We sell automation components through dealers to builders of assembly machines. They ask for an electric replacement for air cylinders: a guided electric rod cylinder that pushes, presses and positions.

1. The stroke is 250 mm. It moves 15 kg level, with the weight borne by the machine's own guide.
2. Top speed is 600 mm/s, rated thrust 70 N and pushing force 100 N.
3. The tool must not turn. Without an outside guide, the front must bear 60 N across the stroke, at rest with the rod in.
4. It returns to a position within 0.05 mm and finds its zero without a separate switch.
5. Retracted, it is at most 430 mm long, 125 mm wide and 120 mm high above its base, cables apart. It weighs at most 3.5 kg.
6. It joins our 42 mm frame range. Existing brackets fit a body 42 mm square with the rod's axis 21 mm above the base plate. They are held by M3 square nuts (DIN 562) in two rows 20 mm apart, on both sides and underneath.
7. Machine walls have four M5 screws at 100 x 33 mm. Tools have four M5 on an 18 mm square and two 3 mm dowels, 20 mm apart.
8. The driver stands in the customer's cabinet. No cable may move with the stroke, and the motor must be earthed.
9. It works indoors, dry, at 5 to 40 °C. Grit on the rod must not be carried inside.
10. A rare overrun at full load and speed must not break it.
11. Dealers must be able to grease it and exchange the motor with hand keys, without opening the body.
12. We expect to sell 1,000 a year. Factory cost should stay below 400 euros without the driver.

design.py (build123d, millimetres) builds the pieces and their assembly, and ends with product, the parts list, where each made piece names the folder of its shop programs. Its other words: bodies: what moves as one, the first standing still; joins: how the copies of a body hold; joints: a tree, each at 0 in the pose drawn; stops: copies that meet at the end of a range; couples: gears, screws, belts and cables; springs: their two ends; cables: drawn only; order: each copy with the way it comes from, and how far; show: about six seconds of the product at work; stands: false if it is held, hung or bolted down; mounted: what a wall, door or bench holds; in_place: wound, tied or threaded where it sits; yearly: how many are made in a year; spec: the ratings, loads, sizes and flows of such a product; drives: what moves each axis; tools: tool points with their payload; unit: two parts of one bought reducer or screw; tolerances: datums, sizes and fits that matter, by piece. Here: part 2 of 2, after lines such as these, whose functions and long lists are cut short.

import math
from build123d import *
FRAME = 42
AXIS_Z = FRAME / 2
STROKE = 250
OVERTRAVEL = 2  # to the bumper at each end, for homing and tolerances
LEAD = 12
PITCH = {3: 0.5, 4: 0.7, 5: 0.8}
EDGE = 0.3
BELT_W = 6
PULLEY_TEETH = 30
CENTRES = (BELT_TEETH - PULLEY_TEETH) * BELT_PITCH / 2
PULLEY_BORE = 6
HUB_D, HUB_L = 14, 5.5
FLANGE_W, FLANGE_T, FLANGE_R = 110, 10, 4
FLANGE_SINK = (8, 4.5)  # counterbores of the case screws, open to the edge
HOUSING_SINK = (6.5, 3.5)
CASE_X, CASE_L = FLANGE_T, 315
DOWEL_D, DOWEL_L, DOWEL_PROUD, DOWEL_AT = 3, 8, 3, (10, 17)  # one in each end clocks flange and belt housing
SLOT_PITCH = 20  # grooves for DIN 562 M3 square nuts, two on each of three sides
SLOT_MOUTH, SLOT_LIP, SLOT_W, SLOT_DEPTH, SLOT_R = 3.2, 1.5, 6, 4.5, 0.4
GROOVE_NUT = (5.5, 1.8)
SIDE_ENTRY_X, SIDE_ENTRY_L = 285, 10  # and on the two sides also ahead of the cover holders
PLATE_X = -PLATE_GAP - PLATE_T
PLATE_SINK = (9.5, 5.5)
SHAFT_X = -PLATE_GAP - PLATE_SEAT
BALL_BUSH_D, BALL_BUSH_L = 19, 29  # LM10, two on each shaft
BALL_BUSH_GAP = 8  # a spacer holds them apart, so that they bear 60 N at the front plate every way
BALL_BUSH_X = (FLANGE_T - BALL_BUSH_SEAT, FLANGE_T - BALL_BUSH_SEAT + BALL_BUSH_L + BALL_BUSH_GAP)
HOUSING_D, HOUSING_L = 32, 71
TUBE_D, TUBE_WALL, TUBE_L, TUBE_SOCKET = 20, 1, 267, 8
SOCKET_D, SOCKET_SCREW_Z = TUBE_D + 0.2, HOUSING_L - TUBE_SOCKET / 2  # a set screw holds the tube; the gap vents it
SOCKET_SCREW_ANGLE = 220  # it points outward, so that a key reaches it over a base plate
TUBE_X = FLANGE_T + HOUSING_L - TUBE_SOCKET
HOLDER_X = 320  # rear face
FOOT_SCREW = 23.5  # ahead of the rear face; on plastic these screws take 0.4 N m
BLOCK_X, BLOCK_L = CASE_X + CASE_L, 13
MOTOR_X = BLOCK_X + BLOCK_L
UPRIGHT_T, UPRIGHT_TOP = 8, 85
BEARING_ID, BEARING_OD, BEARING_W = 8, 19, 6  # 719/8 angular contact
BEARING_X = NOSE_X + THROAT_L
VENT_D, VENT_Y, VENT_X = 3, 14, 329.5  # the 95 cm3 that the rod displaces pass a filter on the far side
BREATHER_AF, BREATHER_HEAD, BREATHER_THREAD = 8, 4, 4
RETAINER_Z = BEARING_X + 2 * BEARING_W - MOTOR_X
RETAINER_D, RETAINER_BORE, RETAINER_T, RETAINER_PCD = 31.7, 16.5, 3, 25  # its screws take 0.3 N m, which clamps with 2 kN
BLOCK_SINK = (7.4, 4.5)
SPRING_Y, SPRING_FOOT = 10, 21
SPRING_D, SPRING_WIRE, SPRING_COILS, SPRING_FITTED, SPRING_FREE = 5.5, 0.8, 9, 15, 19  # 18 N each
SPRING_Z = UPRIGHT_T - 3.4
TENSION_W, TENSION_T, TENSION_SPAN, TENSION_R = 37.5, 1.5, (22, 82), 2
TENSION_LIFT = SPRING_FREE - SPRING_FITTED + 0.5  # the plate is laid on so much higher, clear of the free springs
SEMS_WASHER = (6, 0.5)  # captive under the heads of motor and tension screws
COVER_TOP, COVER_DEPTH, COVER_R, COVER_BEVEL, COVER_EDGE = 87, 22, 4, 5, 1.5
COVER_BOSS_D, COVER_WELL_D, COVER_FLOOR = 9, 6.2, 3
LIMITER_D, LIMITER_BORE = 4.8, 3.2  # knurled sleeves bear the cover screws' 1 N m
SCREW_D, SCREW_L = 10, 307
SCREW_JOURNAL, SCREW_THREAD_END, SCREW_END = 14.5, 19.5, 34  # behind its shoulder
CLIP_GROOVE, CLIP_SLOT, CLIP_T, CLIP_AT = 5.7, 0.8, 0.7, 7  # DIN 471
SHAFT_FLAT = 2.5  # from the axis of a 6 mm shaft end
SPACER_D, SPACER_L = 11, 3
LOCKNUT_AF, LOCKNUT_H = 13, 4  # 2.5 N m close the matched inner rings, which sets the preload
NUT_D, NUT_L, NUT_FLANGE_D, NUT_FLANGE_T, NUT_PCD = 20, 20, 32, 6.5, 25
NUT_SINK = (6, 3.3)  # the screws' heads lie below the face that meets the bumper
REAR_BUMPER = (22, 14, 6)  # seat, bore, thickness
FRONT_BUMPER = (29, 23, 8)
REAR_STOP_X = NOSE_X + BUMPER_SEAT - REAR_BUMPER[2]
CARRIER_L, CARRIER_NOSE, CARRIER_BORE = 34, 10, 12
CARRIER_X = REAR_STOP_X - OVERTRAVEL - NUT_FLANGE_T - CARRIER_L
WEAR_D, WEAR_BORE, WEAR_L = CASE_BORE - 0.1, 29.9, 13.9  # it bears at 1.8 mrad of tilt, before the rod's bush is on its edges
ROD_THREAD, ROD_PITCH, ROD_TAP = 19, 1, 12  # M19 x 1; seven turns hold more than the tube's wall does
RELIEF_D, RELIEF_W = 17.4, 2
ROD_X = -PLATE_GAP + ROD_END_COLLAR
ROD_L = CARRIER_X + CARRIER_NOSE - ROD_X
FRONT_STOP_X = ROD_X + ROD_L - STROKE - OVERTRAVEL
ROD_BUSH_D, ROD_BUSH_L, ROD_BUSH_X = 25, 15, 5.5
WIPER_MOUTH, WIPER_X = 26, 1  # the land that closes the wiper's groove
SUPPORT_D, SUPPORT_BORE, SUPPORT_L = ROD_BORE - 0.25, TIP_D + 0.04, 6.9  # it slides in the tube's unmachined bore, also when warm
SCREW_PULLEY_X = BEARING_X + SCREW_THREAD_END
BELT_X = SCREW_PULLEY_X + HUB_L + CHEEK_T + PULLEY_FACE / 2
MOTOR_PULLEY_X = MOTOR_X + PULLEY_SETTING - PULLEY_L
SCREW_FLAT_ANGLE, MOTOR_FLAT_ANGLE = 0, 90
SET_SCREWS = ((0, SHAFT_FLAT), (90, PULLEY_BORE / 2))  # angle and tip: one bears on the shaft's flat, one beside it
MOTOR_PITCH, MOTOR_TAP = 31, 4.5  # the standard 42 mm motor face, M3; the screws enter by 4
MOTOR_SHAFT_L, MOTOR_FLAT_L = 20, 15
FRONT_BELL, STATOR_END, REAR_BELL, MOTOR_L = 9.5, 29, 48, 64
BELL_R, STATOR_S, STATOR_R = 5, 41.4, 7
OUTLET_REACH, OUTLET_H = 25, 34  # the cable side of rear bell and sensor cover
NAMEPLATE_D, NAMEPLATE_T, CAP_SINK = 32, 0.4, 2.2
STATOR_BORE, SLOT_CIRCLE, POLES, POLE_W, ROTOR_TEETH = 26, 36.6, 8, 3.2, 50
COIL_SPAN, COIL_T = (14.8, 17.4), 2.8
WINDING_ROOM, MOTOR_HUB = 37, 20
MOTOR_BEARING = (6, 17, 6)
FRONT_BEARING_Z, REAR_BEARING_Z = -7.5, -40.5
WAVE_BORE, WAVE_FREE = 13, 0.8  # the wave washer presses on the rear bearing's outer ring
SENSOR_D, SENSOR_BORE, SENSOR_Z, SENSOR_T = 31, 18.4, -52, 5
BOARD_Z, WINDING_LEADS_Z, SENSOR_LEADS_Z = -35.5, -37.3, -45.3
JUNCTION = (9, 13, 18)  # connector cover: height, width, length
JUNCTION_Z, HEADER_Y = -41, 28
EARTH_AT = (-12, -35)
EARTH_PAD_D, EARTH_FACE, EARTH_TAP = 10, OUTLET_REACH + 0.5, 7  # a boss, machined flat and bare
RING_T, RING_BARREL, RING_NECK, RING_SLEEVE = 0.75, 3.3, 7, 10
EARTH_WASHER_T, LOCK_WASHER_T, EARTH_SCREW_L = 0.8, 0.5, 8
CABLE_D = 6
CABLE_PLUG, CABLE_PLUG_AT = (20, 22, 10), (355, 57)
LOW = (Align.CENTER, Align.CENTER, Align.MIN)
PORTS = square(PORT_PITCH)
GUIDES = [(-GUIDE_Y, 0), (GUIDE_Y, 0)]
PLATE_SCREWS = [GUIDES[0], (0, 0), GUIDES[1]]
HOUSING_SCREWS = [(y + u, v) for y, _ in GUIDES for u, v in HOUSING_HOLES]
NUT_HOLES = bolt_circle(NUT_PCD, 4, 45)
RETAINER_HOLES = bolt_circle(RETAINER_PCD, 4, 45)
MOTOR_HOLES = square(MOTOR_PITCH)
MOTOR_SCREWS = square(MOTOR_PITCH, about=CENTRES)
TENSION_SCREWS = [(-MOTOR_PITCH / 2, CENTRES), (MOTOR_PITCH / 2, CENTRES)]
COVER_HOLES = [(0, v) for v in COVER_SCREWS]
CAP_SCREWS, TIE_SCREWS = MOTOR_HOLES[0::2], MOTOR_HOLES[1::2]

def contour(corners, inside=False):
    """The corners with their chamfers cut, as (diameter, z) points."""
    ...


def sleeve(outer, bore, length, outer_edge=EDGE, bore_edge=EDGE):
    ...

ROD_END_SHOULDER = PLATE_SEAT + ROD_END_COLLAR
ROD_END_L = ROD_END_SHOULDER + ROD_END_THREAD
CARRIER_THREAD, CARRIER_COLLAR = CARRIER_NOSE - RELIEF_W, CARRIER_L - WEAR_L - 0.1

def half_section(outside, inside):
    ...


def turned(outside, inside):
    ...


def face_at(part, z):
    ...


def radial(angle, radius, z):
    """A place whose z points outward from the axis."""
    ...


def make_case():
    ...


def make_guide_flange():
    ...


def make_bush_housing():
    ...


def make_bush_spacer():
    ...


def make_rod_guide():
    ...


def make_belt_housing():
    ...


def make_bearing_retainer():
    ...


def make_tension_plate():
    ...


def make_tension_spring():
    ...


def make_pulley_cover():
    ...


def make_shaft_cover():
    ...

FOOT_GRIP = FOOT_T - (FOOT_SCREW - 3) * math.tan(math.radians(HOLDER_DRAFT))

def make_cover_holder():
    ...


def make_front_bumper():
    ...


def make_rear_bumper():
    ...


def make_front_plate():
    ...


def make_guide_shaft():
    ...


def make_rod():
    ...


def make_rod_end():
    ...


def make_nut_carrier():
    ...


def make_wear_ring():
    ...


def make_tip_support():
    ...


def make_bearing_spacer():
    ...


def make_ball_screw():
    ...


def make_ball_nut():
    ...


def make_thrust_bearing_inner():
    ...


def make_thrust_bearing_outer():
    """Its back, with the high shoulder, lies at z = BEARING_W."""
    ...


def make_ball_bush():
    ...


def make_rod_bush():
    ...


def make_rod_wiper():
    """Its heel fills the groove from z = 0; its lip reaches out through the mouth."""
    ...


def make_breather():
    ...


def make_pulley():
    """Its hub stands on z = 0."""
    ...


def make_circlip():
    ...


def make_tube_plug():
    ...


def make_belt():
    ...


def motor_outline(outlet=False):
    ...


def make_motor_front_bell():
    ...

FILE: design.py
def make_motor_stator():
    with BuildPart() as stator:
        with BuildSketch(Plane.XY.offset(-STATOR_END)):
            RectangleRounded(STATOR_S, STATOR_S, STATOR_R)
            Circle(SLOT_CIRCLE / 2, mode=Mode.SUBTRACT)
            Circle(STATOR_BORE / 2 + 1.5)
            with PolarLocations(STATOR_BORE / 2, POLES, 180 / POLES):  # gaps between the pole shoes
                Rectangle(5, 1.6, mode=Mode.SUBTRACT)
            with PolarLocations(STATOR_BORE / 2, POLES):
                Rectangle(6, POLE_W, align=(Align.MIN, Align.CENTER))
            Circle(STATOR_BORE / 2, mode=Mode.SUBTRACT)
            with PolarLocations(STATOR_BORE / 2, 6 * POLES, 180 / POLES):
                Rectangle(1.2, 0.9, mode=Mode.SUBTRACT)
            with Locations(*MOTOR_HOLES):
                Circle(1.6, mode=Mode.SUBTRACT)
        extrude(amount=STATOR_END - FRONT_BELL)
    return stator.part


def make_motor_coils():
    stack = STATOR_END - FRONT_BELL
    with BuildPart() as coils:
        with BuildSketch(*[Plane.YZ.rotated((0, 0, 360 * k / POLES)).offset(COIL_SPAN[0]) for k in range(POLES)]):
            with Locations((0, -FRONT_BELL - stack / 2)):
                RectangleRounded(POLE_W + 2 * COIL_T, stack + 8, 4)
                Rectangle(POLE_W, stack, mode=Mode.SUBTRACT)
        extrude(amount=COIL_SPAN[1] - COIL_SPAN[0])
    return coils.part


def make_motor_rear_bell():
    with BuildPart() as bell:
        extrude(Pos(0, 0, -STATOR_END) * motor_outline(True), amount=STATOR_END - REAR_BELL)
        with Locations((0, 0, REAR_BEARING_Z)):
            Cylinder(WINDING_ROOM / 2, REAR_BELL, align=LOW, mode=Mode.SUBTRACT)
            Cylinder(MOTOR_HUB / 2, MOTOR_BEARING[2], align=LOW)
        with Locations((0, 0, REAR_BEARING_Z - 0.5)):
            Cylinder(MOTOR_BEARING[1] / 2, REAR_BELL, align=LOW, mode=Mode.SUBTRACT)
        with Locations((0, 0, -REAR_BELL)):
            Hole(SENSOR_D / 2, 1)
            Hole(SENSOR_D / 2 - 1.5, 5)
            Hole(5)
            with Locations(*MOTOR_HOLES):
                Hole(1.6)
        with Locations(*[(MOTOR_HUB / 2 + 1, 0, z) for z in (WINDING_LEADS_Z, SENSOR_LEADS_Z)]):  # ways of the leads
            Box(OUTLET_REACH, 5, 3.2, align=(Align.MIN, Align.CENTER, Align.CENTER), mode=Mode.SUBTRACT)
        with Locations(Location((EARTH_FACE, *EARTH_AT), (0, 90, 0))):
            Cylinder(EARTH_PAD_D / 2, EARTH_FACE - FRAME / 2, align=(Align.CENTER, Align.CENTER, Align.MAX))
            Hole(4 / 2, EARTH_TAP)
    return bell.part


def make_motor_sensor_cover():
    with BuildPart() as cover:
        with BuildSketch(Plane.XY.offset(-REAR_BELL)):
            RectangleRounded(FRAME, FRAME, BELL_R)
        extrude(amount=REAR_BELL - MOTOR_L)
        fillet(face_at(cover, -MOTOR_L).edges(), 2.5)
        with BuildSketch(Plane.XY.offset(-REAR_BELL)):
            RectangleRounded(OUTLET_REACH, OUTLET_H, BELL_R, align=(Align.MIN, Align.CENTER))
        extrude(amount=REAR_BELL - MOTOR_L + 3, taper=3)
        with Locations((0, 0, 2 - MOTOR_L)):
            Cylinder(WINDING_ROOM / 2 - 1, MOTOR_L, align=LOW, mode=Mode.SUBTRACT)
        with Locations(Plane.XY.offset(-MOTOR_L).rotated((180, 0, 180))):
            Hole(NAMEPLATE_D / 2, NAMEPLATE_T)
        with Locations(*[Location((u, v, -MOTOR_L), (180, 0, 0)) for u, v in CAP_SCREWS]):
            CounterBoreHole(1.6, 2.9, CAP_SINK)
        with Locations(*[(u, v, -REAR_BELL) for u, v in TIE_SCREWS]):
            Hole(2.9, 2.5)
    return cover.part


def make_motor_nameplate():
    with BuildPart() as plate:
        with Locations((0, 0, -MOTOR_L)):
            Cylinder(NAMEPLATE_D / 2, NAMEPLATE_T, align=LOW)
    return plate.part


def toothed(diameter, count, start=0):
    with BuildSketch() as disc:
        Circle(diameter / 2)
        with PolarLocations(diameter / 2, count, start):
            Rectangle(1.4, 0.55 * math.pi * diameter / count, mode=Mode.SUBTRACT)
    return disc.sketch


def make_motor_rotor():
    cup, middle = 8.5, -(FRONT_BELL + STATOR_END) / 2
    with BuildPart() as rotor:
        with Locations((0, 0, SENSOR_Z - 2)):
            Cylinder(PULLEY_BORE / 2 - 0.005, MOTOR_SHAFT_L - SENSOR_Z + 2, align=LOW)
        chamfer(rotor.edges().filter_by(GeomType.CIRCLE), EDGE)
        with Locations(radial(MOTOR_FLAT_ANGLE, SHAFT_FLAT, MOTOR_SHAFT_L)):
            Box(2 * MOTOR_FLAT_L, PULLEY_BORE, 1, align=LOW, mode=Mode.SUBTRACT)
        with Locations((0, 0, REAR_BEARING_Z + MOTOR_BEARING[2])):
            Cylinder(4, FRONT_BEARING_Z - REAR_BEARING_Z - MOTOR_BEARING[2], align=LOW)
        with Locations((0, 0, middle)):  # the magnet, between two cups that stand half a tooth apart
            Cylinder(STATOR_BORE / 2 - 1.5, 2)
        for side, start in ((1, 0), (-1, 180 / ROTOR_TEETH)):
            extrude(Pos(0, 0, middle + side) * toothed(STATOR_BORE - 0.2, ROTOR_TEETH, start), amount=side * cup)
        extrude(Pos(0, 0, SENSOR_Z) * toothed(SENSOR_BORE - 0.4, ROTOR_TEETH // 2), amount=SENSOR_T)
    return rotor.part


def make_motor_bearings():
    with BuildPart() as bearing:
        revolve(half_section(*sleeve(MOTOR_BEARING[1], MOTOR_BEARING[0] + 0.02, MOTOR_BEARING[2])), Axis.Z)
        with BuildSketch(Plane.XY, Plane.XY.offset(MOTOR_BEARING[2] - 0.4)):  # shields
            Circle(7.3)
            Circle(4.3, mode=Mode.SUBTRACT)
        extrude(amount=0.4, mode=Mode.SUBTRACT)
    with BuildPart() as pair:
        with Locations((0, 0, FRONT_BEARING_Z), (0, 0, REAR_BEARING_Z)):
            add(bearing.part)
    return pair.part


def make_motor_wave_washer():
    with BuildPart() as washer:
        with Locations((0, 0, REAR_BEARING_Z - 0.5)):
            Cylinder(MOTOR_BEARING[1] / 2 - 0.2, WAVE_FREE, align=LOW)
            Hole(WAVE_BORE / 2)
    return washer.part


def make_motor_sensor():
    with BuildPart() as sensor:
        with BuildSketch(Plane.XY.offset(SENSOR_Z)):
            Circle(SENSOR_D / 2)
            Circle(SENSOR_BORE / 2, mode=Mode.SUBTRACT)
            with PolarLocations(SENSOR_BORE / 2 + 2.5, POLES, 180 / POLES):
                RectangleRounded(3, 4, 0.8, mode=Mode.SUBTRACT)
            with PolarLocations(SENSOR_BORE / 2, POLES, 180 / POLES):
                Rectangle(4, 1.2, mode=Mode.SUBTRACT)
        extrude(amount=SENSOR_T)
        with Locations((SENSOR_BORE / 2 + 2, 0, SENSOR_Z + SENSOR_T)):  # terminals
            Box(2.5, 3.5, 3, align=LOW)
    return sensor.part


def make_motor_lead_board():
    with BuildPart() as board:
        with Locations((0, 0, BOARD_Z)):
            Cylinder(WINDING_ROOM / 2 - 0.5, 1, align=LOW)
        Hole(MOTOR_HUB / 2)
        with Locations((MOTOR_HUB / 2 + 4, 0, BOARD_Z - 3.3)):  # terminals
            Box(4, 8, 3.3, align=LOW)
    return board.part


def make_motor_connector_cover():
    height, width, length = JUNCTION
    with BuildPart() as cover:
        with Locations((OUTLET_REACH + height / 2, 0, JUNCTION_Z)):
            Box(height, width, length)
        fillet(cover.faces().sort_by(Axis.X)[-1].edges(), 1)
        with Locations((OUTLET_REACH, 0, JUNCTION_Z)):
            Box(2 * height - 2.4, width - 2.4, length - 2.4, mode=Mode.SUBTRACT)
        with Locations((OUTLET_REACH + height / 2, 0, JUNCTION_Z + length / 2)):
            Hole(CABLE_D / 2 + 0.1, 1.5)
    return cover.part


def make_motor_connector():
    height, width, length = JUNCTION
    with BuildPart() as connector:
        with Locations((HEADER_Y, 0, JUNCTION_Z - 0.5)):
            Box(OUTLET_REACH + height - 1.2 - HEADER_Y, width - 3, length - 5, align=(Align.MIN, Align.CENTER, Align.CENTER))
    return connector.part


def motor_screw(length):
    """A pan head screw of the motor, its head toward -z."""
    with BuildPart() as screw:
        with Locations((0, 0, -2)):
            Cylinder(2.6, 2, align=LOW)
        fillet(face_at(screw, -2).edges(), 1)
        Cylinder(1.5, length, align=LOW)
        with Locations((0, 0, -2)):
            Box(2.8, 0.7, 2.4, mode=Mode.SUBTRACT)
            Box(0.7, 2.8, 2.4, mode=Mode.SUBTRACT)
    return screw.part


def make_motor_tie_screws():
    with BuildPart() as screws:
        for places, seat in ((CAP_SCREWS, MOTOR_L - CAP_SINK), (TIE_SCREWS, REAR_BELL)):
            screw = motor_screw(seat - MOTOR_TAP - 0.5)
            with Locations(*[(u, v, -seat) for u, v in places]):
                add(screw)
    return screws.part


def make_cable_plug():
    length, width, height = CABLE_PLUG
    with BuildPart() as plug:
        Box(length / 2, width, height, align=(Align.MIN, Align.CENTER, Align.MIN))
        with Locations(Plane.YZ * Pos(0, height / 2, -length / 2)):
            with GridLocations(4.2, 4.2, 5, 2):
                Box(3.6, 3.6, length / 2, align=LOW)
                Box(2, 2, length / 2 - 1, align=LOW, mode=Mode.SUBTRACT)
        with Locations((2, 0, height)):  # the latch, which also keys it
            Box(14, 4, 1.6, align=LOW)
    return plug.part


def make_earth_terminal():
    with BuildPart() as terminal:
        with BuildSketch():
            Circle(4)
            Rectangle(RING_NECK, 2.8, align=(Align.MIN, Align.CENTER))
            Circle(2.15, mode=Mode.SUBTRACT)
        extrude(amount=RING_T)
        with BuildSketch(Plane.YZ.offset(RING_NECK - 0.5)):
            with Locations((0, RING_BARREL / 2)):
                Circle(RING_BARREL / 2 + 0.5)
                Circle(RING_BARREL / 2 - RING_T, mode=Mode.SUBTRACT)
        extrude(amount=RING_SLEEVE)
    return terminal.part


# ---- Bought pieces: fasteners
CAP_HEAD = {3: (5.5, 2.5), 4: (7, 3), 5: (8.5, 4)}  # head diameter, key


def make_cap_screw(size, length):
    head, key = CAP_HEAD[size]
    with BuildPart() as screw:
        revolve(half_section(contour([(size, -length, 0.12 * size), (size, 0), (head, 0), (head, size, 0.08 * size)]), [(0, -length), (0, size)]), Axis.Z)
        with BuildSketch(Plane.XY.offset(size)):
            RegularPolygon(key / 2, 6, major_radius=False)
        extrude(amount=-0.55 * size, mode=Mode.SUBTRACT)
    return screw.part


def make_sems_screw(length):
    """An M3 cap screw with a captive washer, which bears on z = 0."""
    diameter, thickness = SEMS_WASHER
    with BuildPart() as screw:
        Cylinder(diameter / 2, thickness, align=LOW)
        with Locations((0, 0, thickness)):
            add(make_cap_screw(3, length))
    return screw.part


def make_dowel():
    with BuildPart() as dowel:
        Cylinder(DOWEL_D / 2, DOWEL_L, align=LOW)
        chamfer(dowel.edges().filter_by(GeomType.CIRCLE), EDGE)
    return dowel.part


def make_groove_nut():
    side, height = GROOVE_NUT
    with BuildPart() as nut:
        Box(side, side, height, align=LOW)
        Hole(3 / 2)
    return nut.part


def make_set_screw(length):
    with BuildPart() as screw:
        revolve(half_section(contour([(3, -length, 0.36), (3, 0)]), [(0, -length), (0, 0)]), Axis.Z)
        with BuildSketch():
            RegularPolygon(1.5 / 2, 6, major_radius=False)
        extrude(amount=-1.95, mode=Mode.SUBTRACT)
    return screw.part


def make_locknut():
    corners, bevel = 1.2 * LOCKNUT_AF, 0.06 * LOCKNUT_AF
    with BuildPart() as nut:
        with BuildSketch():
            RegularPolygon(LOCKNUT_AF / 2, 6, major_radius=False)
        extrude(amount=LOCKNUT_H)
        revolve(half_section([(LOCKNUT_AF, 0), (corners, bevel), (corners, LOCKNUT_H - bevel), (LOCKNUT_AF, LOCKNUT_H)],
                             [(BEARING_ID, 0), (BEARING_ID, LOCKNUT_H)]), Axis.Z, mode=Mode.INTERSECT)
    return nut.part


def make_limiter():
    return turned(*sleeve(LIMITER_D, LIMITER_BORE, COVER_FLOOR, 0.2, 0.1))


def make_serrated_washer():
    """DIN 6798 A, M4, pressed flat."""
    with BuildPart() as washer:
        Cylinder(4, LOCK_WASHER_T, align=LOW)
        Hole(2.15)
        with PolarLocations(4, 11):
            Box(2, 0.3, 4 * LOCK_WASHER_T, mode=Mode.SUBTRACT)
    return washer.part


def make_earth_screw():
    with BuildPart() as screw:
        Cylinder(4, 3.1, align=LOW)
        fillet(face_at(screw, 3.1).edges(), 1.7)
        with Locations((0, 0, -EARTH_SCREW_L)):
            Cylinder(2, EARTH_SCREW_L, align=LOW)
        with Locations((0, 0, 3.1)):
            Box(4.2, 1, 3.6, mode=Mode.SUBTRACT)
            Box(1, 4.2, 3.6, mode=Mode.SUBTRACT)
    return screw.part


def make_earth_washer():
    with BuildPart() as washer:
        Cylinder(4.5, EARTH_WASHER_T, align=LOW)
        Hole(2.15)
    return washer.part


# ---- Places
def along(x, y=0, up=0):
    """A piece's z toward the rear, at x, and y and up from the rod's axis."""
    return Location(Plane((x, y, AXIS_Z + up), x_dir=(0, 1, 0), z_dir=(1, 0, 0)))


def against(x, y=0, up=0):
    return along(x, y, up) * Rot(0, 180, 0)


def across(x, y, up, side):
    """A piece's z outward from that side of the case."""
    return Location(Plane((x, side * y, AXIS_Z + up), x_dir=(1, 0, 0), z_dir=(0, side, 0)))


MOTOR_Z = AXIS_Z + CENTRES
REAR_FACE_X = MOTOR_X + UPRIGHT_T
TIP_X = BEARING_X - SCREW_L
HOUSING_TURNS = (0, 180)
FOOT_PLACES = [(side, up) for side in (-1, 1) for up in (-SLOT_PITCH / 2, SLOT_PITCH / 2)]

if __name__ == "__main__":
    motor = along(MOTOR_X, 0, CENTRES)
    earth = across(MOTOR_X + EARTH_AT[1], EARTH_FACE, CENTRES + EARTH_AT[0], 1)
    screw_pulley, motor_pulley = along(SCREW_PULLEY_X) * Rot(0, 0, SCREW_FLAT_ANGLE), along(MOTOR_PULLEY_X, 0, CENTRES) * Rot(0, 0, MOTOR_FLAT_ANGLE)
    housings = [along(FLANGE_T, *p) * Rot(0, 0, turn) for p, turn in zip(GUIDES, HOUSING_TURNS)]
    bearings = [along(BEARING_X), against(BEARING_X + 2 * BEARING_W)]  # back to back
    bush_housing, ball_bush, guide_shaft, shaft_cover = make_bush_housing(), make_ball_bush(), make_guide_shaft(), make_shaft_cover()
    bush_spacer = make_bush_spacer()
    holder, tube_plug, spring, pulley = make_cover_holder(), make_tube_plug(), make_tension_spring(), make_pulley()
    inner, outer, groove_nut, set_screw = make_thrust_bearing_inner(), make_thrust_bearing_outer(), make_groove_nut(), make_set_screw(4)
    tube_screw, limiter, dowel, tension_screw, motor_fixing = make_set_screw(5), make_limiter(), make_dowel(), make_sems_screw(8), make_sems_screw(14)
    m3x8, m3x10, m3x12 = (make_cap_screw(3, length) for length in (8, 10, 12))
    m4x16, m4x25, m5x16 = make_cap_screw(4, 16), make_cap_screw(4, 25), make_cap_screw(5, 16)
    assembly = Compound(children=[
        along(CASE_X) * make_case(),  # Case-1
        *[place * dowel for place in (along(CASE_X - DOWEL_PROUD, *DOWEL_AT), against(BLOCK_X + DOWEL_PROUD, *DOWEL_AT))],  # Case dowel
        along(MOTOR_X) * make_belt_housing(),  # Belt housing-1
        across(VENT_X, FRAME / 2, 0, 1) * make_breather(),  # Breather-1
        *[along(REAR_FACE_X - BLOCK_SINK[1], *p) * m4x25 for p in PORTS],  # Rear case screw
        along(0) * make_guide_flange(),  # Guide flange-1
        *[against(FLANGE_SINK[1], *p) * m4x16 for p in PORTS],  # Front case screw
        along(0) * make_rod_guide(),  # Rod guide-1
        along(ROD_BUSH_X) * make_rod_bush(),  # Rod bush-1
        along(WIPER_X) * make_rod_wiper(),  # Rod wiper-1
        along(FRONT_STOP_X - FRONT_BUMPER[2]) * make_front_bumper(),  # Front bumper-1
        against(REAR_STOP_X + REAR_BUMPER[2]) * make_rear_bumper(),  # Rear bumper-1
        *[place * bush_housing for place in housings],  # Bush housing
        *[along(x, *p) * ball_bush for x in BALL_BUSH_X for p in GUIDES],  # Linear ball bush
        *[along(BALL_BUSH_X[1] - BALL_BUSH_GAP, *p) * bush_spacer for p in GUIDES],  # Bush spacer
        *[against(HOUSING_SINK[1], *p) * m3x12 for p in HOUSING_SCREWS],  # Bush housing screw
        *[along(TUBE_X, *p) * shaft_cover for p in GUIDES],  # Shaft cover
        *[place * radial(SOCKET_SCREW_ANGLE, TUBE_D / 2 + 5, SOCKET_SCREW_Z) * tube_screw for place in housings],  # Tube set screw
        *[along(TUBE_X + TUBE_L, *p) * tube_plug for p in GUIDES],  # Tube plug
        *[along(HOLDER_X, *p) * Rot(0, 0, turn) * holder for p, turn in zip(GUIDES, HOUSING_TURNS)],  # Cover holder
        *[across(HOLDER_X - FOOT_SCREW, FRAME / 2 + FOOT_GRIP, up, side) * m3x8 for side, up in FOOT_PLACES],  # Holder screw
        *[across(HOLDER_X - FOOT_SCREW, FRAME / 2 - SLOT_LIP, up, side) * Rot(180, 0, 0) * groove_nut for side, up in FOOT_PLACES],  # Groove nut
        along(PLATE_X) * make_front_plate(),  # Front plate-1
        *[against(PLATE_X + PLATE_SINK[1], *p) * m5x16 for p in PLATE_SCREWS],  # Plate screw
        *[along(SHAFT_X, *p) * guide_shaft for p in GUIDES],  # Guide shaft
        along(SHAFT_X) * make_rod_end(),  # Rod end-1
        along(ROD_X) * make_rod(),  # Rod-1
        along(CARRIER_X + CARRIER_L - WEAR_L) * make_wear_ring(),  # Wear ring-1
        along(CARRIER_X) * make_nut_carrier(),  # Nut carrier-1
        along(CARRIER_X + CARRIER_L) * make_ball_nut(),  # Ball nut-1
        *[along(REAR_STOP_X - OVERTRAVEL - NUT_SINK[1], *p) * m3x10 for p in NUT_HOLES],  # Nut screw
        along(BEARING_X) * make_ball_screw(),  # Ball screw-1
        along(TIP_X - SUPPORT_L) * make_tip_support(),  # Tip support-1
        along(TIP_X - CLIP_AT - CLIP_T) * make_circlip(),  # Circlip-1
        *[place * inner for place in bearings],  # Thrust bearing inner ring
        *[place * outer for place in bearings],  # Thrust bearing outer ring
        along(MOTOR_X + RETAINER_Z) * make_bearing_retainer(),  # Bearing retainer-1
        *[along(MOTOR_X + RETAINER_Z + RETAINER_T, *p) * m3x8 for p in RETAINER_HOLES],  # Retainer screw
        along(MOTOR_X + RETAINER_Z) * make_bearing_spacer(),  # Bearing spacer-1
        along(MOTOR_X + RETAINER_Z + SPACER_L) * make_locknut(),  # Locknut-1
        screw_pulley * pulley,  # Screw pulley-1
        motor_pulley * pulley,  # Motor pulley-1
        *[place * radial(a, r + 4, HUB_L / 2) * set_screw for place in (screw_pulley, motor_pulley) for a, r in SET_SCREWS],  # Set screw
        along(BELT_X) * make_belt(),  # Belt-1
        along(REAR_FACE_X) * make_tension_plate(),  # Tension plate-1
        *[Pos(MOTOR_X + SPRING_Z, side * SPRING_Y, AXIS_Z + SPRING_FOOT) * spring for side in (-1, 1)],  # Tension spring
        *[along(REAR_FACE_X + TENSION_T, *p) * tension_screw for p in TENSION_SCREWS],  # Tension screw
        *[along(REAR_FACE_X + TENSION_T, *p) * motor_fixing for p in MOTOR_SCREWS],  # Motor screw
        along(MOTOR_X) * make_pulley_cover(),  # Pulley cover-1
        *[along(REAR_FACE_X, *p) * limiter for p in COVER_HOLES],  # Cover sleeve
        *[along(REAR_FACE_X + COVER_FLOOR, *p) * m3x8 for p in COVER_HOLES],  # Cover screw
        motor * make_motor_front_bell(),  # Motor front bell-1
        motor * make_motor_stator(),  # Motor stator-1
        motor * make_motor_coils(),  # Motor coils-1
        motor * make_motor_rear_bell(),  # Motor rear bell-1
        motor * make_motor_rotor(),  # Motor rotor-1
        motor * make_motor_bearings(),  # Motor bearings-1
        motor * make_motor_wave_washer(),  # Motor wave washer-1
        motor * make_motor_lead_board(),  # Motor lead board-1
        motor * make_motor_sensor(),  # Motor resolver-1
        motor * make_motor_sensor_cover(),  # Motor sensor cover-1
        motor * make_motor_nameplate(),  # Motor nameplate-1
        motor * make_motor_tie_screws(),  # Motor tie screws-1
        motor * make_motor_connector(),  # Motor connector-1
        motor * make_motor_connector_cover(),  # Motor connector cover-1
        earth * make_serrated_washer(),  # Earth lock washer-1
        earth * Pos(0, 0, LOCK_WASHER_T) * make_earth_terminal(),  # Earth terminal-1
        earth * Pos(0, 0, LOCK_WASHER_T + RING_T) * make_earth_washer(),  # Earth washer-1
        earth * Pos(0, 0, RING_T + EARTH_WASHER_T + LOCK_WASHER_T) * make_earth_screw(),  # Earth screw-1
        Pos(*CABLE_PLUG_AT, 0) * make_cable_plug(),  # Cable plug-1
    ])


# ---- The product
def copies(name, count, first=1):
    return [f"{name}-{k}" for k in range(first, first + count)]


def thread(male, d, pitch, start, end):
    return {"male": male, "d": d, "pitch": pitch, "from": list(start), "to": list(end)}


def made(folder, material, finish, **more):
    return {"folder": folder, "material": material, "finish": finish, **more}


def bought(name, material, finish, grams, **more):
    return {"bought": name, "material": material, "finish": finish, "grams": grams, **more}


def sems_screw(length, grams):
    return bought(f"socket cap screw M3 x {length} with captive washer, ISO 10644", "steel", "blackened steel", grams,
                  threads=[thread(True, 3, PITCH[3], (0, 0, 0), (0, 0, SEMS_WASHER[1] - length))])


def put(names, way=None, travel=30):
    return {"put": [names] if isinstance(names, str) else names, **({"from": list(way), "travel": travel} if way else {})}


def outward(angle):
    return 0, math.cos(math.radians(angle)), math.sin(math.radians(angle))


FRONT, REAR, FAR = (-1, 0, 0), (1, 0, 0), (0, 1, 0)
ALU, BRIGHT, BLACK, GREY = "aluminium 6061-T6", "aluminium", "#26262a plastic", "#949492 paint"
MOTOR = "closed-loop hybrid stepper motor 42 x 64 with resolver, D shaft 6, 0.3 N m"
BALL_SCREW = f"ball screw and nut {SCREW_D} x {LEAD}, thread {SCREW_L} long, 2.3 kN"
THRUST_BEARING = "angular contact ball bearing 719/8, 8 x 19 x 6, sealed and greased, matched pair back to back (DB), light preload"
PULLEY = bought(f"timing pulley GT2, {PULLEY_TEETH} teeth, {BELT_W} mm belt, bore {PULLEY_BORE}, flanged, hub {HUB_D} with two M3", "aluminium 6061", BRIGHT, 6.5,
                threads=[thread(False, 3, PITCH[3], *[tuple(radial(angle, d / 2, HUB_L / 2).position) for d in (HUB_D, PULLEY_BORE)]) for angle, _ in SET_SCREWS])
MOTOR_PARTS = [f"Motor {part}-1" for part in ("front bell", "stator", "coils", "rear bell", "rotor", "bearings", "wave washer", "lead board", "resolver",
                                              "sensor cover", "nameplate", "tie screws", "connector", "connector cover")]
CABLE_Y = OUTLET_REACH + JUNCTION[0] / 2
NUT_RUN = SIDE_ENTRY_X - HOLDER_X + FOOT_SCREW
PLUG_BACK = (CABLE_PLUG_AT[0] + CABLE_PLUG[0] / 2, CABLE_PLUG_AT[1], CABLE_PLUG[2] / 2)

product = {
    "name": "Guided electric rod cylinder, 42 mm frame, 250 mm stroke",
    "yearly": 1000,
    "pieces": {
        "Case": made("case", "aluminium 6063-T6", BRIGHT),
        "Belt housing": made("belt_housing", ALU, BRIGHT),
        "Guide flange": made("guide_flange", ALU, BRIGHT),
        "Bush housing": made("bush_housing", ALU, BRIGHT),
        "Bush spacer": made("bush_spacer", ALU, BRIGHT),
        "Rod guide": made("rod_guide", ALU, BRIGHT),
        "Shaft cover": made("shaft_cover", "aluminium 6063-T6", BRIGHT),
        "Cover holder": made("cover_holder", "PA6-GF30", BLACK),
        "Pulley cover": made("pulley_cover", "PA6-GF30", "#34353a plastic"),
        "Front bumper": made("front_bumper", "TPU", "#d9a441 plastic"),
        "Rear bumper": made("rear_bumper", "TPU", "#d9a441 plastic"),
        "Bearing retainer": made("bearing_retainer", "structural steel S355", "zinc steel"),
        "Tension plate": made("tension_plate", "steel DC01", "zinc steel"),
        "Tension spring": made("tension_spring", "spring steel", "steel"),
        "Front plate": made("front_plate", ALU, BRIGHT),
        "Guide shaft": made("guide_shaft", "hardened shaft steel", "ground steel"),
        "Rod": made("rod", "stainless steel 304", "stainless steel",
                    threads=[thread(False, ROD_THREAD, ROD_PITCH, (0, 0, a), (0, 0, b)) for a, b in ((0, ROD_TAP), (ROD_L, ROD_L - ROD_TAP))]),
        "Rod end": made("rod_end", "stainless steel 303", "stainless steel",
                        threads=[thread(True, ROD_THREAD, ROD_PITCH, (0, 0, ROD_END_SHOULDER + RELIEF_W), (0, 0, ROD_END_L))]),
        "Nut carrier": made("nut_carrier", ALU, BRIGHT, threads=[thread(True, ROD_THREAD, ROD_PITCH, (0, 0, 0), (0, 0, CARRIER_THREAD))]),
        "Wear ring": made("wear_ring", "acetal (POM)", "white plastic"),
        "Tip support": made("tip_support", "acetal (POM)", "white plastic"),
        "Bearing spacer": made("bearing_spacer", "free-cutting steel 11SMnPb30", "blackened steel"),
        "Screw pulley": PULLEY,
        "Motor pulley": PULLEY,
        "Ball screw": bought(BALL_SCREW, "bearing steel", "bright steel", 190, threads=[
            thread(True, SCREW_D, LEAD, (0, 0, -SCREW_L), (0, 0, 0)), thread(True, BEARING_ID, 1, (0, 0, SCREW_JOURNAL), (0, 0, SCREW_THREAD_END))]),
        "Ball nut": bought(BALL_SCREW, "bearing steel", "grey steel", 61, threads=[thread(False, SCREW_D, LEAD, (0, 0, -NUT_L), (0, 0, NUT_FLANGE_T))]),
        "Thrust bearing inner ring": bought(THRUST_BEARING, "bearing steel", "ground steel", 2),
        "Thrust bearing outer ring": bought(THRUST_BEARING, "bearing steel", "ground steel", 5),
        "Linear ball bush": bought("linear ball bush 10 x 19 x 29, sealed, 372 N, 549 N at rest", "bearing steel", "ground steel", 30),
        "Rod bush": bought("wrapped composite bush 22 x 25 x 15", "mild steel strip with sintered bronze and PTFE lining", "bronze", 12),
        "Rod wiper": bought("rod wiper seal 22 x 28 x 4, NBR", "rubber NBR", "black rubber", 1),
        "Breather": bought("breather M5, flat, sintered bronze filter 40 um, 8 across flats", "brass", "brass", 1.8,
                           threads=[thread(True, 5, PITCH[5], (0, 0, 0), (0, 0, -BREATHER_THREAD))]),
        "Circlip": bought("shaft circlip DIN 471 6 x 0.7, groove 5.7 x 0.8", "spring steel", "blackened spring steel", 0.14, flexible=True),
        "Tube plug": bought("ribbed tube insert, flat head 2 thick, for round tube 20 x 1", "polyethylene", BLACK, 1.2),
        "Cover sleeve": bought("compression limiter M3 x 3, knurled, 3.2 x 4.8", "brass", "brass", 0.25),
        "Belt": bought("timing belt round-tooth 2 mm, 6 wide, endless, 186 long, 93 teeth", "rubber", "black rubber", 1.4, flexible=True),
        "Motor front bell": bought(MOTOR, "die-cast aluminium", GREY, 32, threads=[thread(False, 3, PITCH[3], (*p, 0), (*p, -MOTOR_TAP)) for p in MOTOR_HOLES]),
        "Motor stator": bought(MOTOR, "laminated steel", "#222224 paint", 125),
        "Motor coils": bought(MOTOR, "copper", "copper", 28),
        "Motor rear bell": bought(MOTOR, "die-cast aluminium", GREY, 62, threads=[thread(False, 4, PITCH[4], (EARTH_FACE, *EARTH_AT), (EARTH_FACE - EARTH_TAP, *EARTH_AT))]),
        "Motor rotor": bought(MOTOR, "steel", "ground steel", 95),
        "Motor bearings": bought(MOTOR, "bearing steel", "ground steel", 12),
        "Motor wave washer": bought(MOTOR, "spring steel", "blackened steel", 0.3, flexible=True),
        "Motor lead board": bought(MOTOR, "FR4", "green plastic", 2),
        "Motor resolver": bought(MOTOR, "laminated steel", "grey steel", 20),
        "Motor sensor cover": bought(MOTOR, "PBT-GF30", "#2e2f33 plastic", 20),
        "Motor nameplate": bought(MOTOR, "aluminium", "#d8c67c paint", 0.9),
        "Motor tie screws": bought(MOTOR, "steel", "zinc steel", 12),
        "Motor connector": bought(MOTOR, "PA6", "white plastic", 1),
        "Motor connector cover": bought(MOTOR, "PBT-GF30", BLACK, 1.2),
        "Cable plug": bought("keyed cable plug, 10 ways, 4.2 mm pitch, 9 A", "PA6", "white plastic", 4),
        "Earth terminal": bought("crimp ring terminal M4, red, 0.5-1.5 mm2", "copper, tinned", "tin", 0.6),
        "Earth washer": {"bought": "ISO7089 M4"},
        "Earth lock washer": bought("serrated lock washer M4, DIN 6798 A, 4.3 x 8 x 0.5", "zinc steel", "zinc steel", 0.13),
        "Earth screw": {"bought": "ISO7045 M4x8"},
        "Case dowel": {"bought": f"ISO2338 {DOWEL_D}x{DOWEL_L}"},
        "Rear case screw": {"bought": "ISO4762 M4x25"},
        "Front case screw": {"bought": "ISO4762 M4x16", "finish": "stainless steel"},
        "Bush housing screw": {"bought": "ISO4762 M3x12", "finish": "stainless steel"},
        "Holder screw": {"bought": "ISO4762 M3x8", "finish": "blackened steel"},
        "Groove nut": bought("square nut M3, DIN 562, 5.5 x 5.5 x 1.8", "zinc steel", "zinc steel", 0.33, threads=[thread(False, 3, PITCH[3], (0, 0, 0), (0, 0, GROOVE_NUT[1]))]),
        "Plate screw": {"bought": "ISO4762 M5x16", "finish": "stainless steel"},
        "Nut screw": {"bought": "ISO4762 M3x10"},
        "Retainer screw": {"bought": "ISO4762 M3x8"},
        "Locknut": bought("bearing locknut M8 x 1, 13 across flats, 4 high, face ground square to the thread", "steel", "blackened steel", 3,
                          threads=[thread(False, BEARING_ID, 1, (0, 0, 0), (0, 0, LOCKNUT_H))]),
        "Set screw": {"bought": "ISO4026 M3x4"},
        "Tube set screw": {"bought": "ISO4026 M3x5"},
        "Tension screw": sems_screw(8, 0.95),
        "Motor screw": sems_screw(14, 1.3),
        "Cover screw": {"bought": "ISO4762 M3x8"},
    },
    "bodies": {
        "frame": ["Case-1"],
        "rod": ["Front plate-1", *copies("Plate screw", 3), *copies("Guide shaft", 2), "Rod end-1", "Rod-1", "Wear ring-1",
                "Nut carrier-1", "Ball nut-1", *copies("Nut screw", 4)],
        # The tip support is free on the screw's tip and slides in the rod: it need not turn with the screw
        "screw": ["Ball screw-1", "Tip support-1", "Circlip-1", *copies("Thrust bearing inner ring", 2), "Bearing spacer-1", "Locknut-1",
                  "Screw pulley-1", *copies("Set screw", 2)],
        "rotor": ["Motor rotor-1", "Motor pulley-1", *copies("Set screw", 2, 3)],
    },

    "joins": [
        ["Rod bush-1", "Rod guide-1", "press"], ["Rod wiper-1", "Rod guide-1", "snap"],
        # Retaining compound keeps the rod guide on its shoulder, which bears the front bumper's blow.
        ["Rod guide-1", "Guide flange-1", "glue"],
        *[[f"Case dowel-{k}", "Case-1", "press"] for k in (1, 2)],
        ["Front bumper-1", "Rod guide-1", "snap"], ["Rear bumper-1", "Belt housing-1", "snap"],
        *[[f"Cover sleeve-{k}", "Pulley cover-1", "press"] for k in (1, 2)],
        # Releasable thread glue locks the threads that the reversing torque works on; set screws, plate, nut, retainer and holder screws take it too.
        ["Rod-1", "Nut carrier-1", "glue"], ["Rod end-1", "Rod-1", "glue"], ["Locknut-1", "Ball screw-1", "glue"],
        *[[f"Tube plug-{k}", f"Shaft cover-{k}", "press"] for k in (1, 2)],
    ],
    "joints": [
        {"name": "stroke", "type": "slide", "on": "frame", "moves": "rod", "at": [0, 0, AXIS_Z], "axis": list(FRONT),
         "range": [-OVERTRAVEL, STROKE + OVERTRAVEL]},
        {"name": "screw", "type": "hinge", "on": "frame", "moves": "screw", "at": [BEARING_X + BEARING_W, 0, AXIS_Z], "axis": list(REAR)},
        {"name": "motor", "type": "hinge", "on": "frame", "moves": "rotor", "at": [MOTOR_X + FRONT_BEARING_Z, 0, MOTOR_Z], "axis": list(REAR)},
    ],
    "stops": [
        {"joint": "stroke", "at": -OVERTRAVEL, "between": ["Ball nut-1", "Rear bumper-1"]},
        {"joint": "stroke", "at": STROKE + OVERTRAVEL, "between": ["Nut carrier-1", "Front bumper-1"]},
    ],
    "couples": [
        {"follows": "screw", "drive": "stroke", "ratio": 360 / LEAD, "between": ["Ball screw-1", "Ball nut-1"], "unit": True},
        {"follows": "motor", "drive": "screw", "between": ["Motor pulley-1", "Screw pulley-1"], "belt": "Belt-1", "ratio": 1},
    ],
    # 0.3 N m at standstill, 1:1 on the 12 mm lead, gives 141 N at 90 %; 3,000 r/min give 600 mm/s.
    # A stepper's torque falls with speed: the rated thrust and the top speed are not had together
    "drives": [{"joint": "stroke", "by": ["Motor stator-1", "Motor rotor-1"], "rated": 70, "peak": 100, "speed": 600, "brake": False}],
    # The level payload, whose weight the machine's own guide bears; the cylinder's guides are rated 1.3 N m moving and 6 N m at rest.
    "tools": [{"on": "Front plate-1", "at": [PLATE_X, 0, AXIS_Z], "payload_kg": 15}],
    # The springs push the tension plate, and the motor with it, along the slots; six screws then lock both to the frame, and so they stand
    "springs": [{"copy": f"Tension spring-{k}", "from": ["frame", [MOTOR_X + SPRING_Z, side * SPRING_Y, AXIS_Z + SPRING_FOOT]],
                 "to": ["frame", [MOTOR_X + SPRING_Z, side * SPRING_Y, AXIS_Z + SPRING_FOOT + SPRING_FITTED]]} for k, side in ((1, -1), (2, 1))],
    # Supply: the driver stands in the machine's cabinet, on 100 to 120 V or 200 to 240 V AC, behind a breaker and the stop button's contactor.
    # Windings: two phases, about 1 A each, from the driver's choppers: four cores of the motor cable, connector, winding leads, lead board.
    # Resolver: excitation and two signals, under 0.1 A, to the driver's sensor input: five cores of the same cable, connector, sensor leads.
    # Earth: 0.75 mm2 from the M4 screw on the rear bell to the plug's tenth way; the motor's screws carry it on to housing and case.
    # There is no brake, fan or limit switch.
    "cables": [
        {"d": 2.4, "finish": "red plastic", "through": [
            ["frame", [MOTOR_X + WINDING_LEADS_Z, MOTOR_HUB / 2 + 6, MOTOR_Z], list(FAR)], ["frame", [MOTOR_X + WINDING_LEADS_Z, HEADER_Y, MOTOR_Z], list(FAR)]]},
        {"d": 2, "finish": "blue plastic", "through": [
            ["frame", [MOTOR_X + SENSOR_LEADS_Z, SENSOR_BORE / 2 + 3.25, MOTOR_Z], list(FAR)], ["frame", [MOTOR_X + SENSOR_LEADS_Z, HEADER_Y, MOTOR_Z], list(FAR)]]},
        {"d": CABLE_D, "finish": "black rubber", "through": [
            ["frame", [MOTOR_X + JUNCTION_Z + JUNCTION[2] / 2 - 3, CABLE_Y, MOTOR_Z], list(REAR)],
            ["frame", [MOTOR_X + 14, CABLE_Y + 3, MOTOR_Z - 2], [1, 0.15, -0.15]],
            ["frame", [PLUG_BACK[0] + 30, CABLE_Y + 17, MOTOR_Z / 2], [0, 0.25, -1]],
            ["frame", list(PLUG_BACK), list(FRONT)]]},
        {"d": 2, "finish": "#9bb52c plastic", "through": [
            ["frame", [MOTOR_X + EARTH_AT[1] + RING_NECK + RING_SLEEVE - 0.5, EARTH_FACE + LOCK_WASHER_T + RING_BARREL / 2, MOTOR_Z + EARTH_AT[0]], list(REAR)],
            ["frame", [MOTOR_X + 14, CABLE_Y, MOTOR_Z + EARTH_AT[0] - 1], [1, 0.15, -0.1]],
            ["frame", [PLUG_BACK[0] + 23, CABLE_Y + 11, MOTOR_Z / 2 - 4], [0, 0.25, -1]],
            ["frame", [PLUG_BACK[0], PLUG_BACK[1] - 8.4, PLUG_BACK[2] + 2.1], list(FRONT)]]},
    ],
    "order": [
        put("Belt housing-1"),
        *[put([f"Thrust bearing outer ring-{k}", f"Thrust bearing inner ring-{k}"], REAR) for k in (1, 2)],
        put("Bearing retainer-1", REAR),
        put(copies("Retainer screw", 4), REAR),
        put("Rear bumper-1", FRONT),
        put("Breather-1", FAR),
        {"group": "ball screw", "steps": [
            put(["Ball screw-1", "Ball nut-1"]),
            put("Wear ring-1", FRONT, 320),
            put("Nut carrier-1", FRONT, 320),
            put(copies("Nut screw", 4), REAR, 60),
            put("Tip support-1", FRONT),
            put("Circlip-1", FRONT)]},
        put("@ball screw", FRONT, 50),
        put("Bearing spacer-1", REAR),
        put("Locknut-1", REAR),
        # Rod and rod end are screwed on, and tightened together between the flats of rod end and carrier
        put("Rod-1", FRONT, 300),
        put("Rod end-1", FRONT),
        {"group": "case", "steps": [put("Case-1"), put("Case dowel-1", FRONT, 10), put("Case dowel-2", REAR, 10)]},
        put("@case", FRONT, 360),
        put(copies("Rear case screw", 4), REAR, 40),
        {"group": "flange", "steps": [
            put("Guide flange-1"),
            put("Rod guide-1", REAR),
            put("Rod bush-1", FRONT),
            put("Rod wiper-1", FRONT),
            put("Front bumper-1", REAR),
            put(copies("Linear ball bush", 2), REAR),
            put(copies("Bush spacer", 2), REAR),
            put(copies("Linear ball bush", 2, 3), REAR),
            put(copies("Bush housing", 2), REAR, 75),
            put(copies("Bush housing screw", 4), FRONT)]},
        put("@flange", FRONT, 100),
        put(copies("Front case screw", 4), FRONT, 50),
        # A holder goes on with its nuts started on their screws: they drop through the side entries and slide back with it.
        *[step for k, side in ((1, -1), (2, 1)) for step in (
            {"group": f"holder {k}", "steps": [
                put(f"Cover holder-{k}"),
                put(copies("Holder screw", 2, 2 * k - 1), (0, side, 0), 8.2),
                put(copies("Groove nut", 2, 2 * k - 1), (0, -side, 0), 10)]},
            {"put": [f"@holder {k}"], "path": [[NUT_RUN, 0, 0], [0, 30 * side, 0]]})],
        put(copies("Guide shaft", 2), REAR, 380),
        put("Front plate-1", FRONT),
        put(copies("Plate screw", 3), FRONT),
        put(copies("Shaft cover", 2), REAR, 300),
        *[put(f"Tube set screw-{k}", outward(SOCKET_SCREW_ANGLE + turn), 10) for k, turn in zip((1, 2), HOUSING_TURNS)],
        put(copies("Tube plug", 2), REAR),
        # The set screws are started in the hub, and tightened through the key way as the shaft is turned.
        {"group": "screw pulley", "steps": [
            put("Screw pulley-1"),
            *[put(f"Set screw-{k}", outward(SCREW_FLAT_ANGLE + a), 15) for k, (a, _) in zip((1, 2), SET_SCREWS)]]},
        put("@screw pulley", REAR),
        # The springs drop in free. The plate is laid on with its tabs behind them, the tension screws are started in its slots,
        # and it is pushed down to the slots' end and locked there.
        put(copies("Tension spring", 2), REAR),
        {"put": ["Tension plate-1"], "path": [[0, 0, TENSION_LIFT], [30, 0, 0]]},
        put(copies("Tension screw", 2), REAR),
        {"group": "motor", "steps": [
            put(MOTOR_PARTS),
            put("Motor pulley-1", REAR),
            *[put(f"Set screw-{k}", outward(MOTOR_FLAT_ANGLE + a)) for k, (a, _) in zip((3, 4), SET_SCREWS)],
            put("Earth lock washer-1", FAR),
            put("Earth terminal-1", FAR),
            put("Earth washer-1", FAR),
            put("Earth screw-1", FAR)]},
        put("@motor", FRONT),
        # The endless belt goes round the screw's pulley and over the flange of the lowered motor's
        {"put": ["Belt-1"], "in_place": "wound"},
        # The motor screws are started, the tension screws slackened so that the springs tighten the belt, and all six take 1 N m.
        put(copies("Motor screw", 4), REAR),
        {"group": "cover", "steps": [put("Pulley cover-1"), put(copies("Cover sleeve", 2), FRONT, 10)]},
        put("@cover", REAR),
        put(copies("Cover screw", 2), REAR),
        # The plug comes with the motor, on its cable
        put("Cable plug-1", (0, 0, 1)),
    ],
    "show": [
        {"move": {"stroke": STROKE - 20}, "seconds": 1.4},
        {"move": {"stroke": STROKE}, "seconds": 0.9, "steady": True},
        {"move": {"stroke": 0}, "seconds": 1.5},
        {"move": {"stroke": STROKE / 2}, "seconds": 1.1},
        {"move": {"stroke": 0}, "seconds": 1.1},
    ],
    # The seats of the rod's wrapped bush and of the ball bushes, as their makers ask
    "tolerances": {
        "Rod guide": {"features": [{"at": [0, 0, ROD_BUSH_X + ROD_BUSH_L / 2], "d": ROD_BUSH_D, "size": "H7"}]},
        "Bush housing": {"features": [{"at": [0, 0, HOUSING_L / 2], "d": BALL_BUSH_D, "size": "H7"}]},
    },
    "stands": False,
    "mounted": ["Guide flange-1", "Case-1"],
    "spec": {
        "grams": 2940,
        "size": [None, None, COVER_TOP + AXIS_Z],
        # The push force, and the side load that the guides bear at rest with the rod retracted (12 N at full stroke)
        "loads": [{"on": "Front plate-1", "newtons": 100, "way": list(REAR), "at": [PLATE_X, 0, AXIS_Z]},
                  {"on": "Front plate-1", "newtons": 60, "way": [0, 0, -1], "at": [PLATE_X, 0, AXIS_Z]}],
    },
}
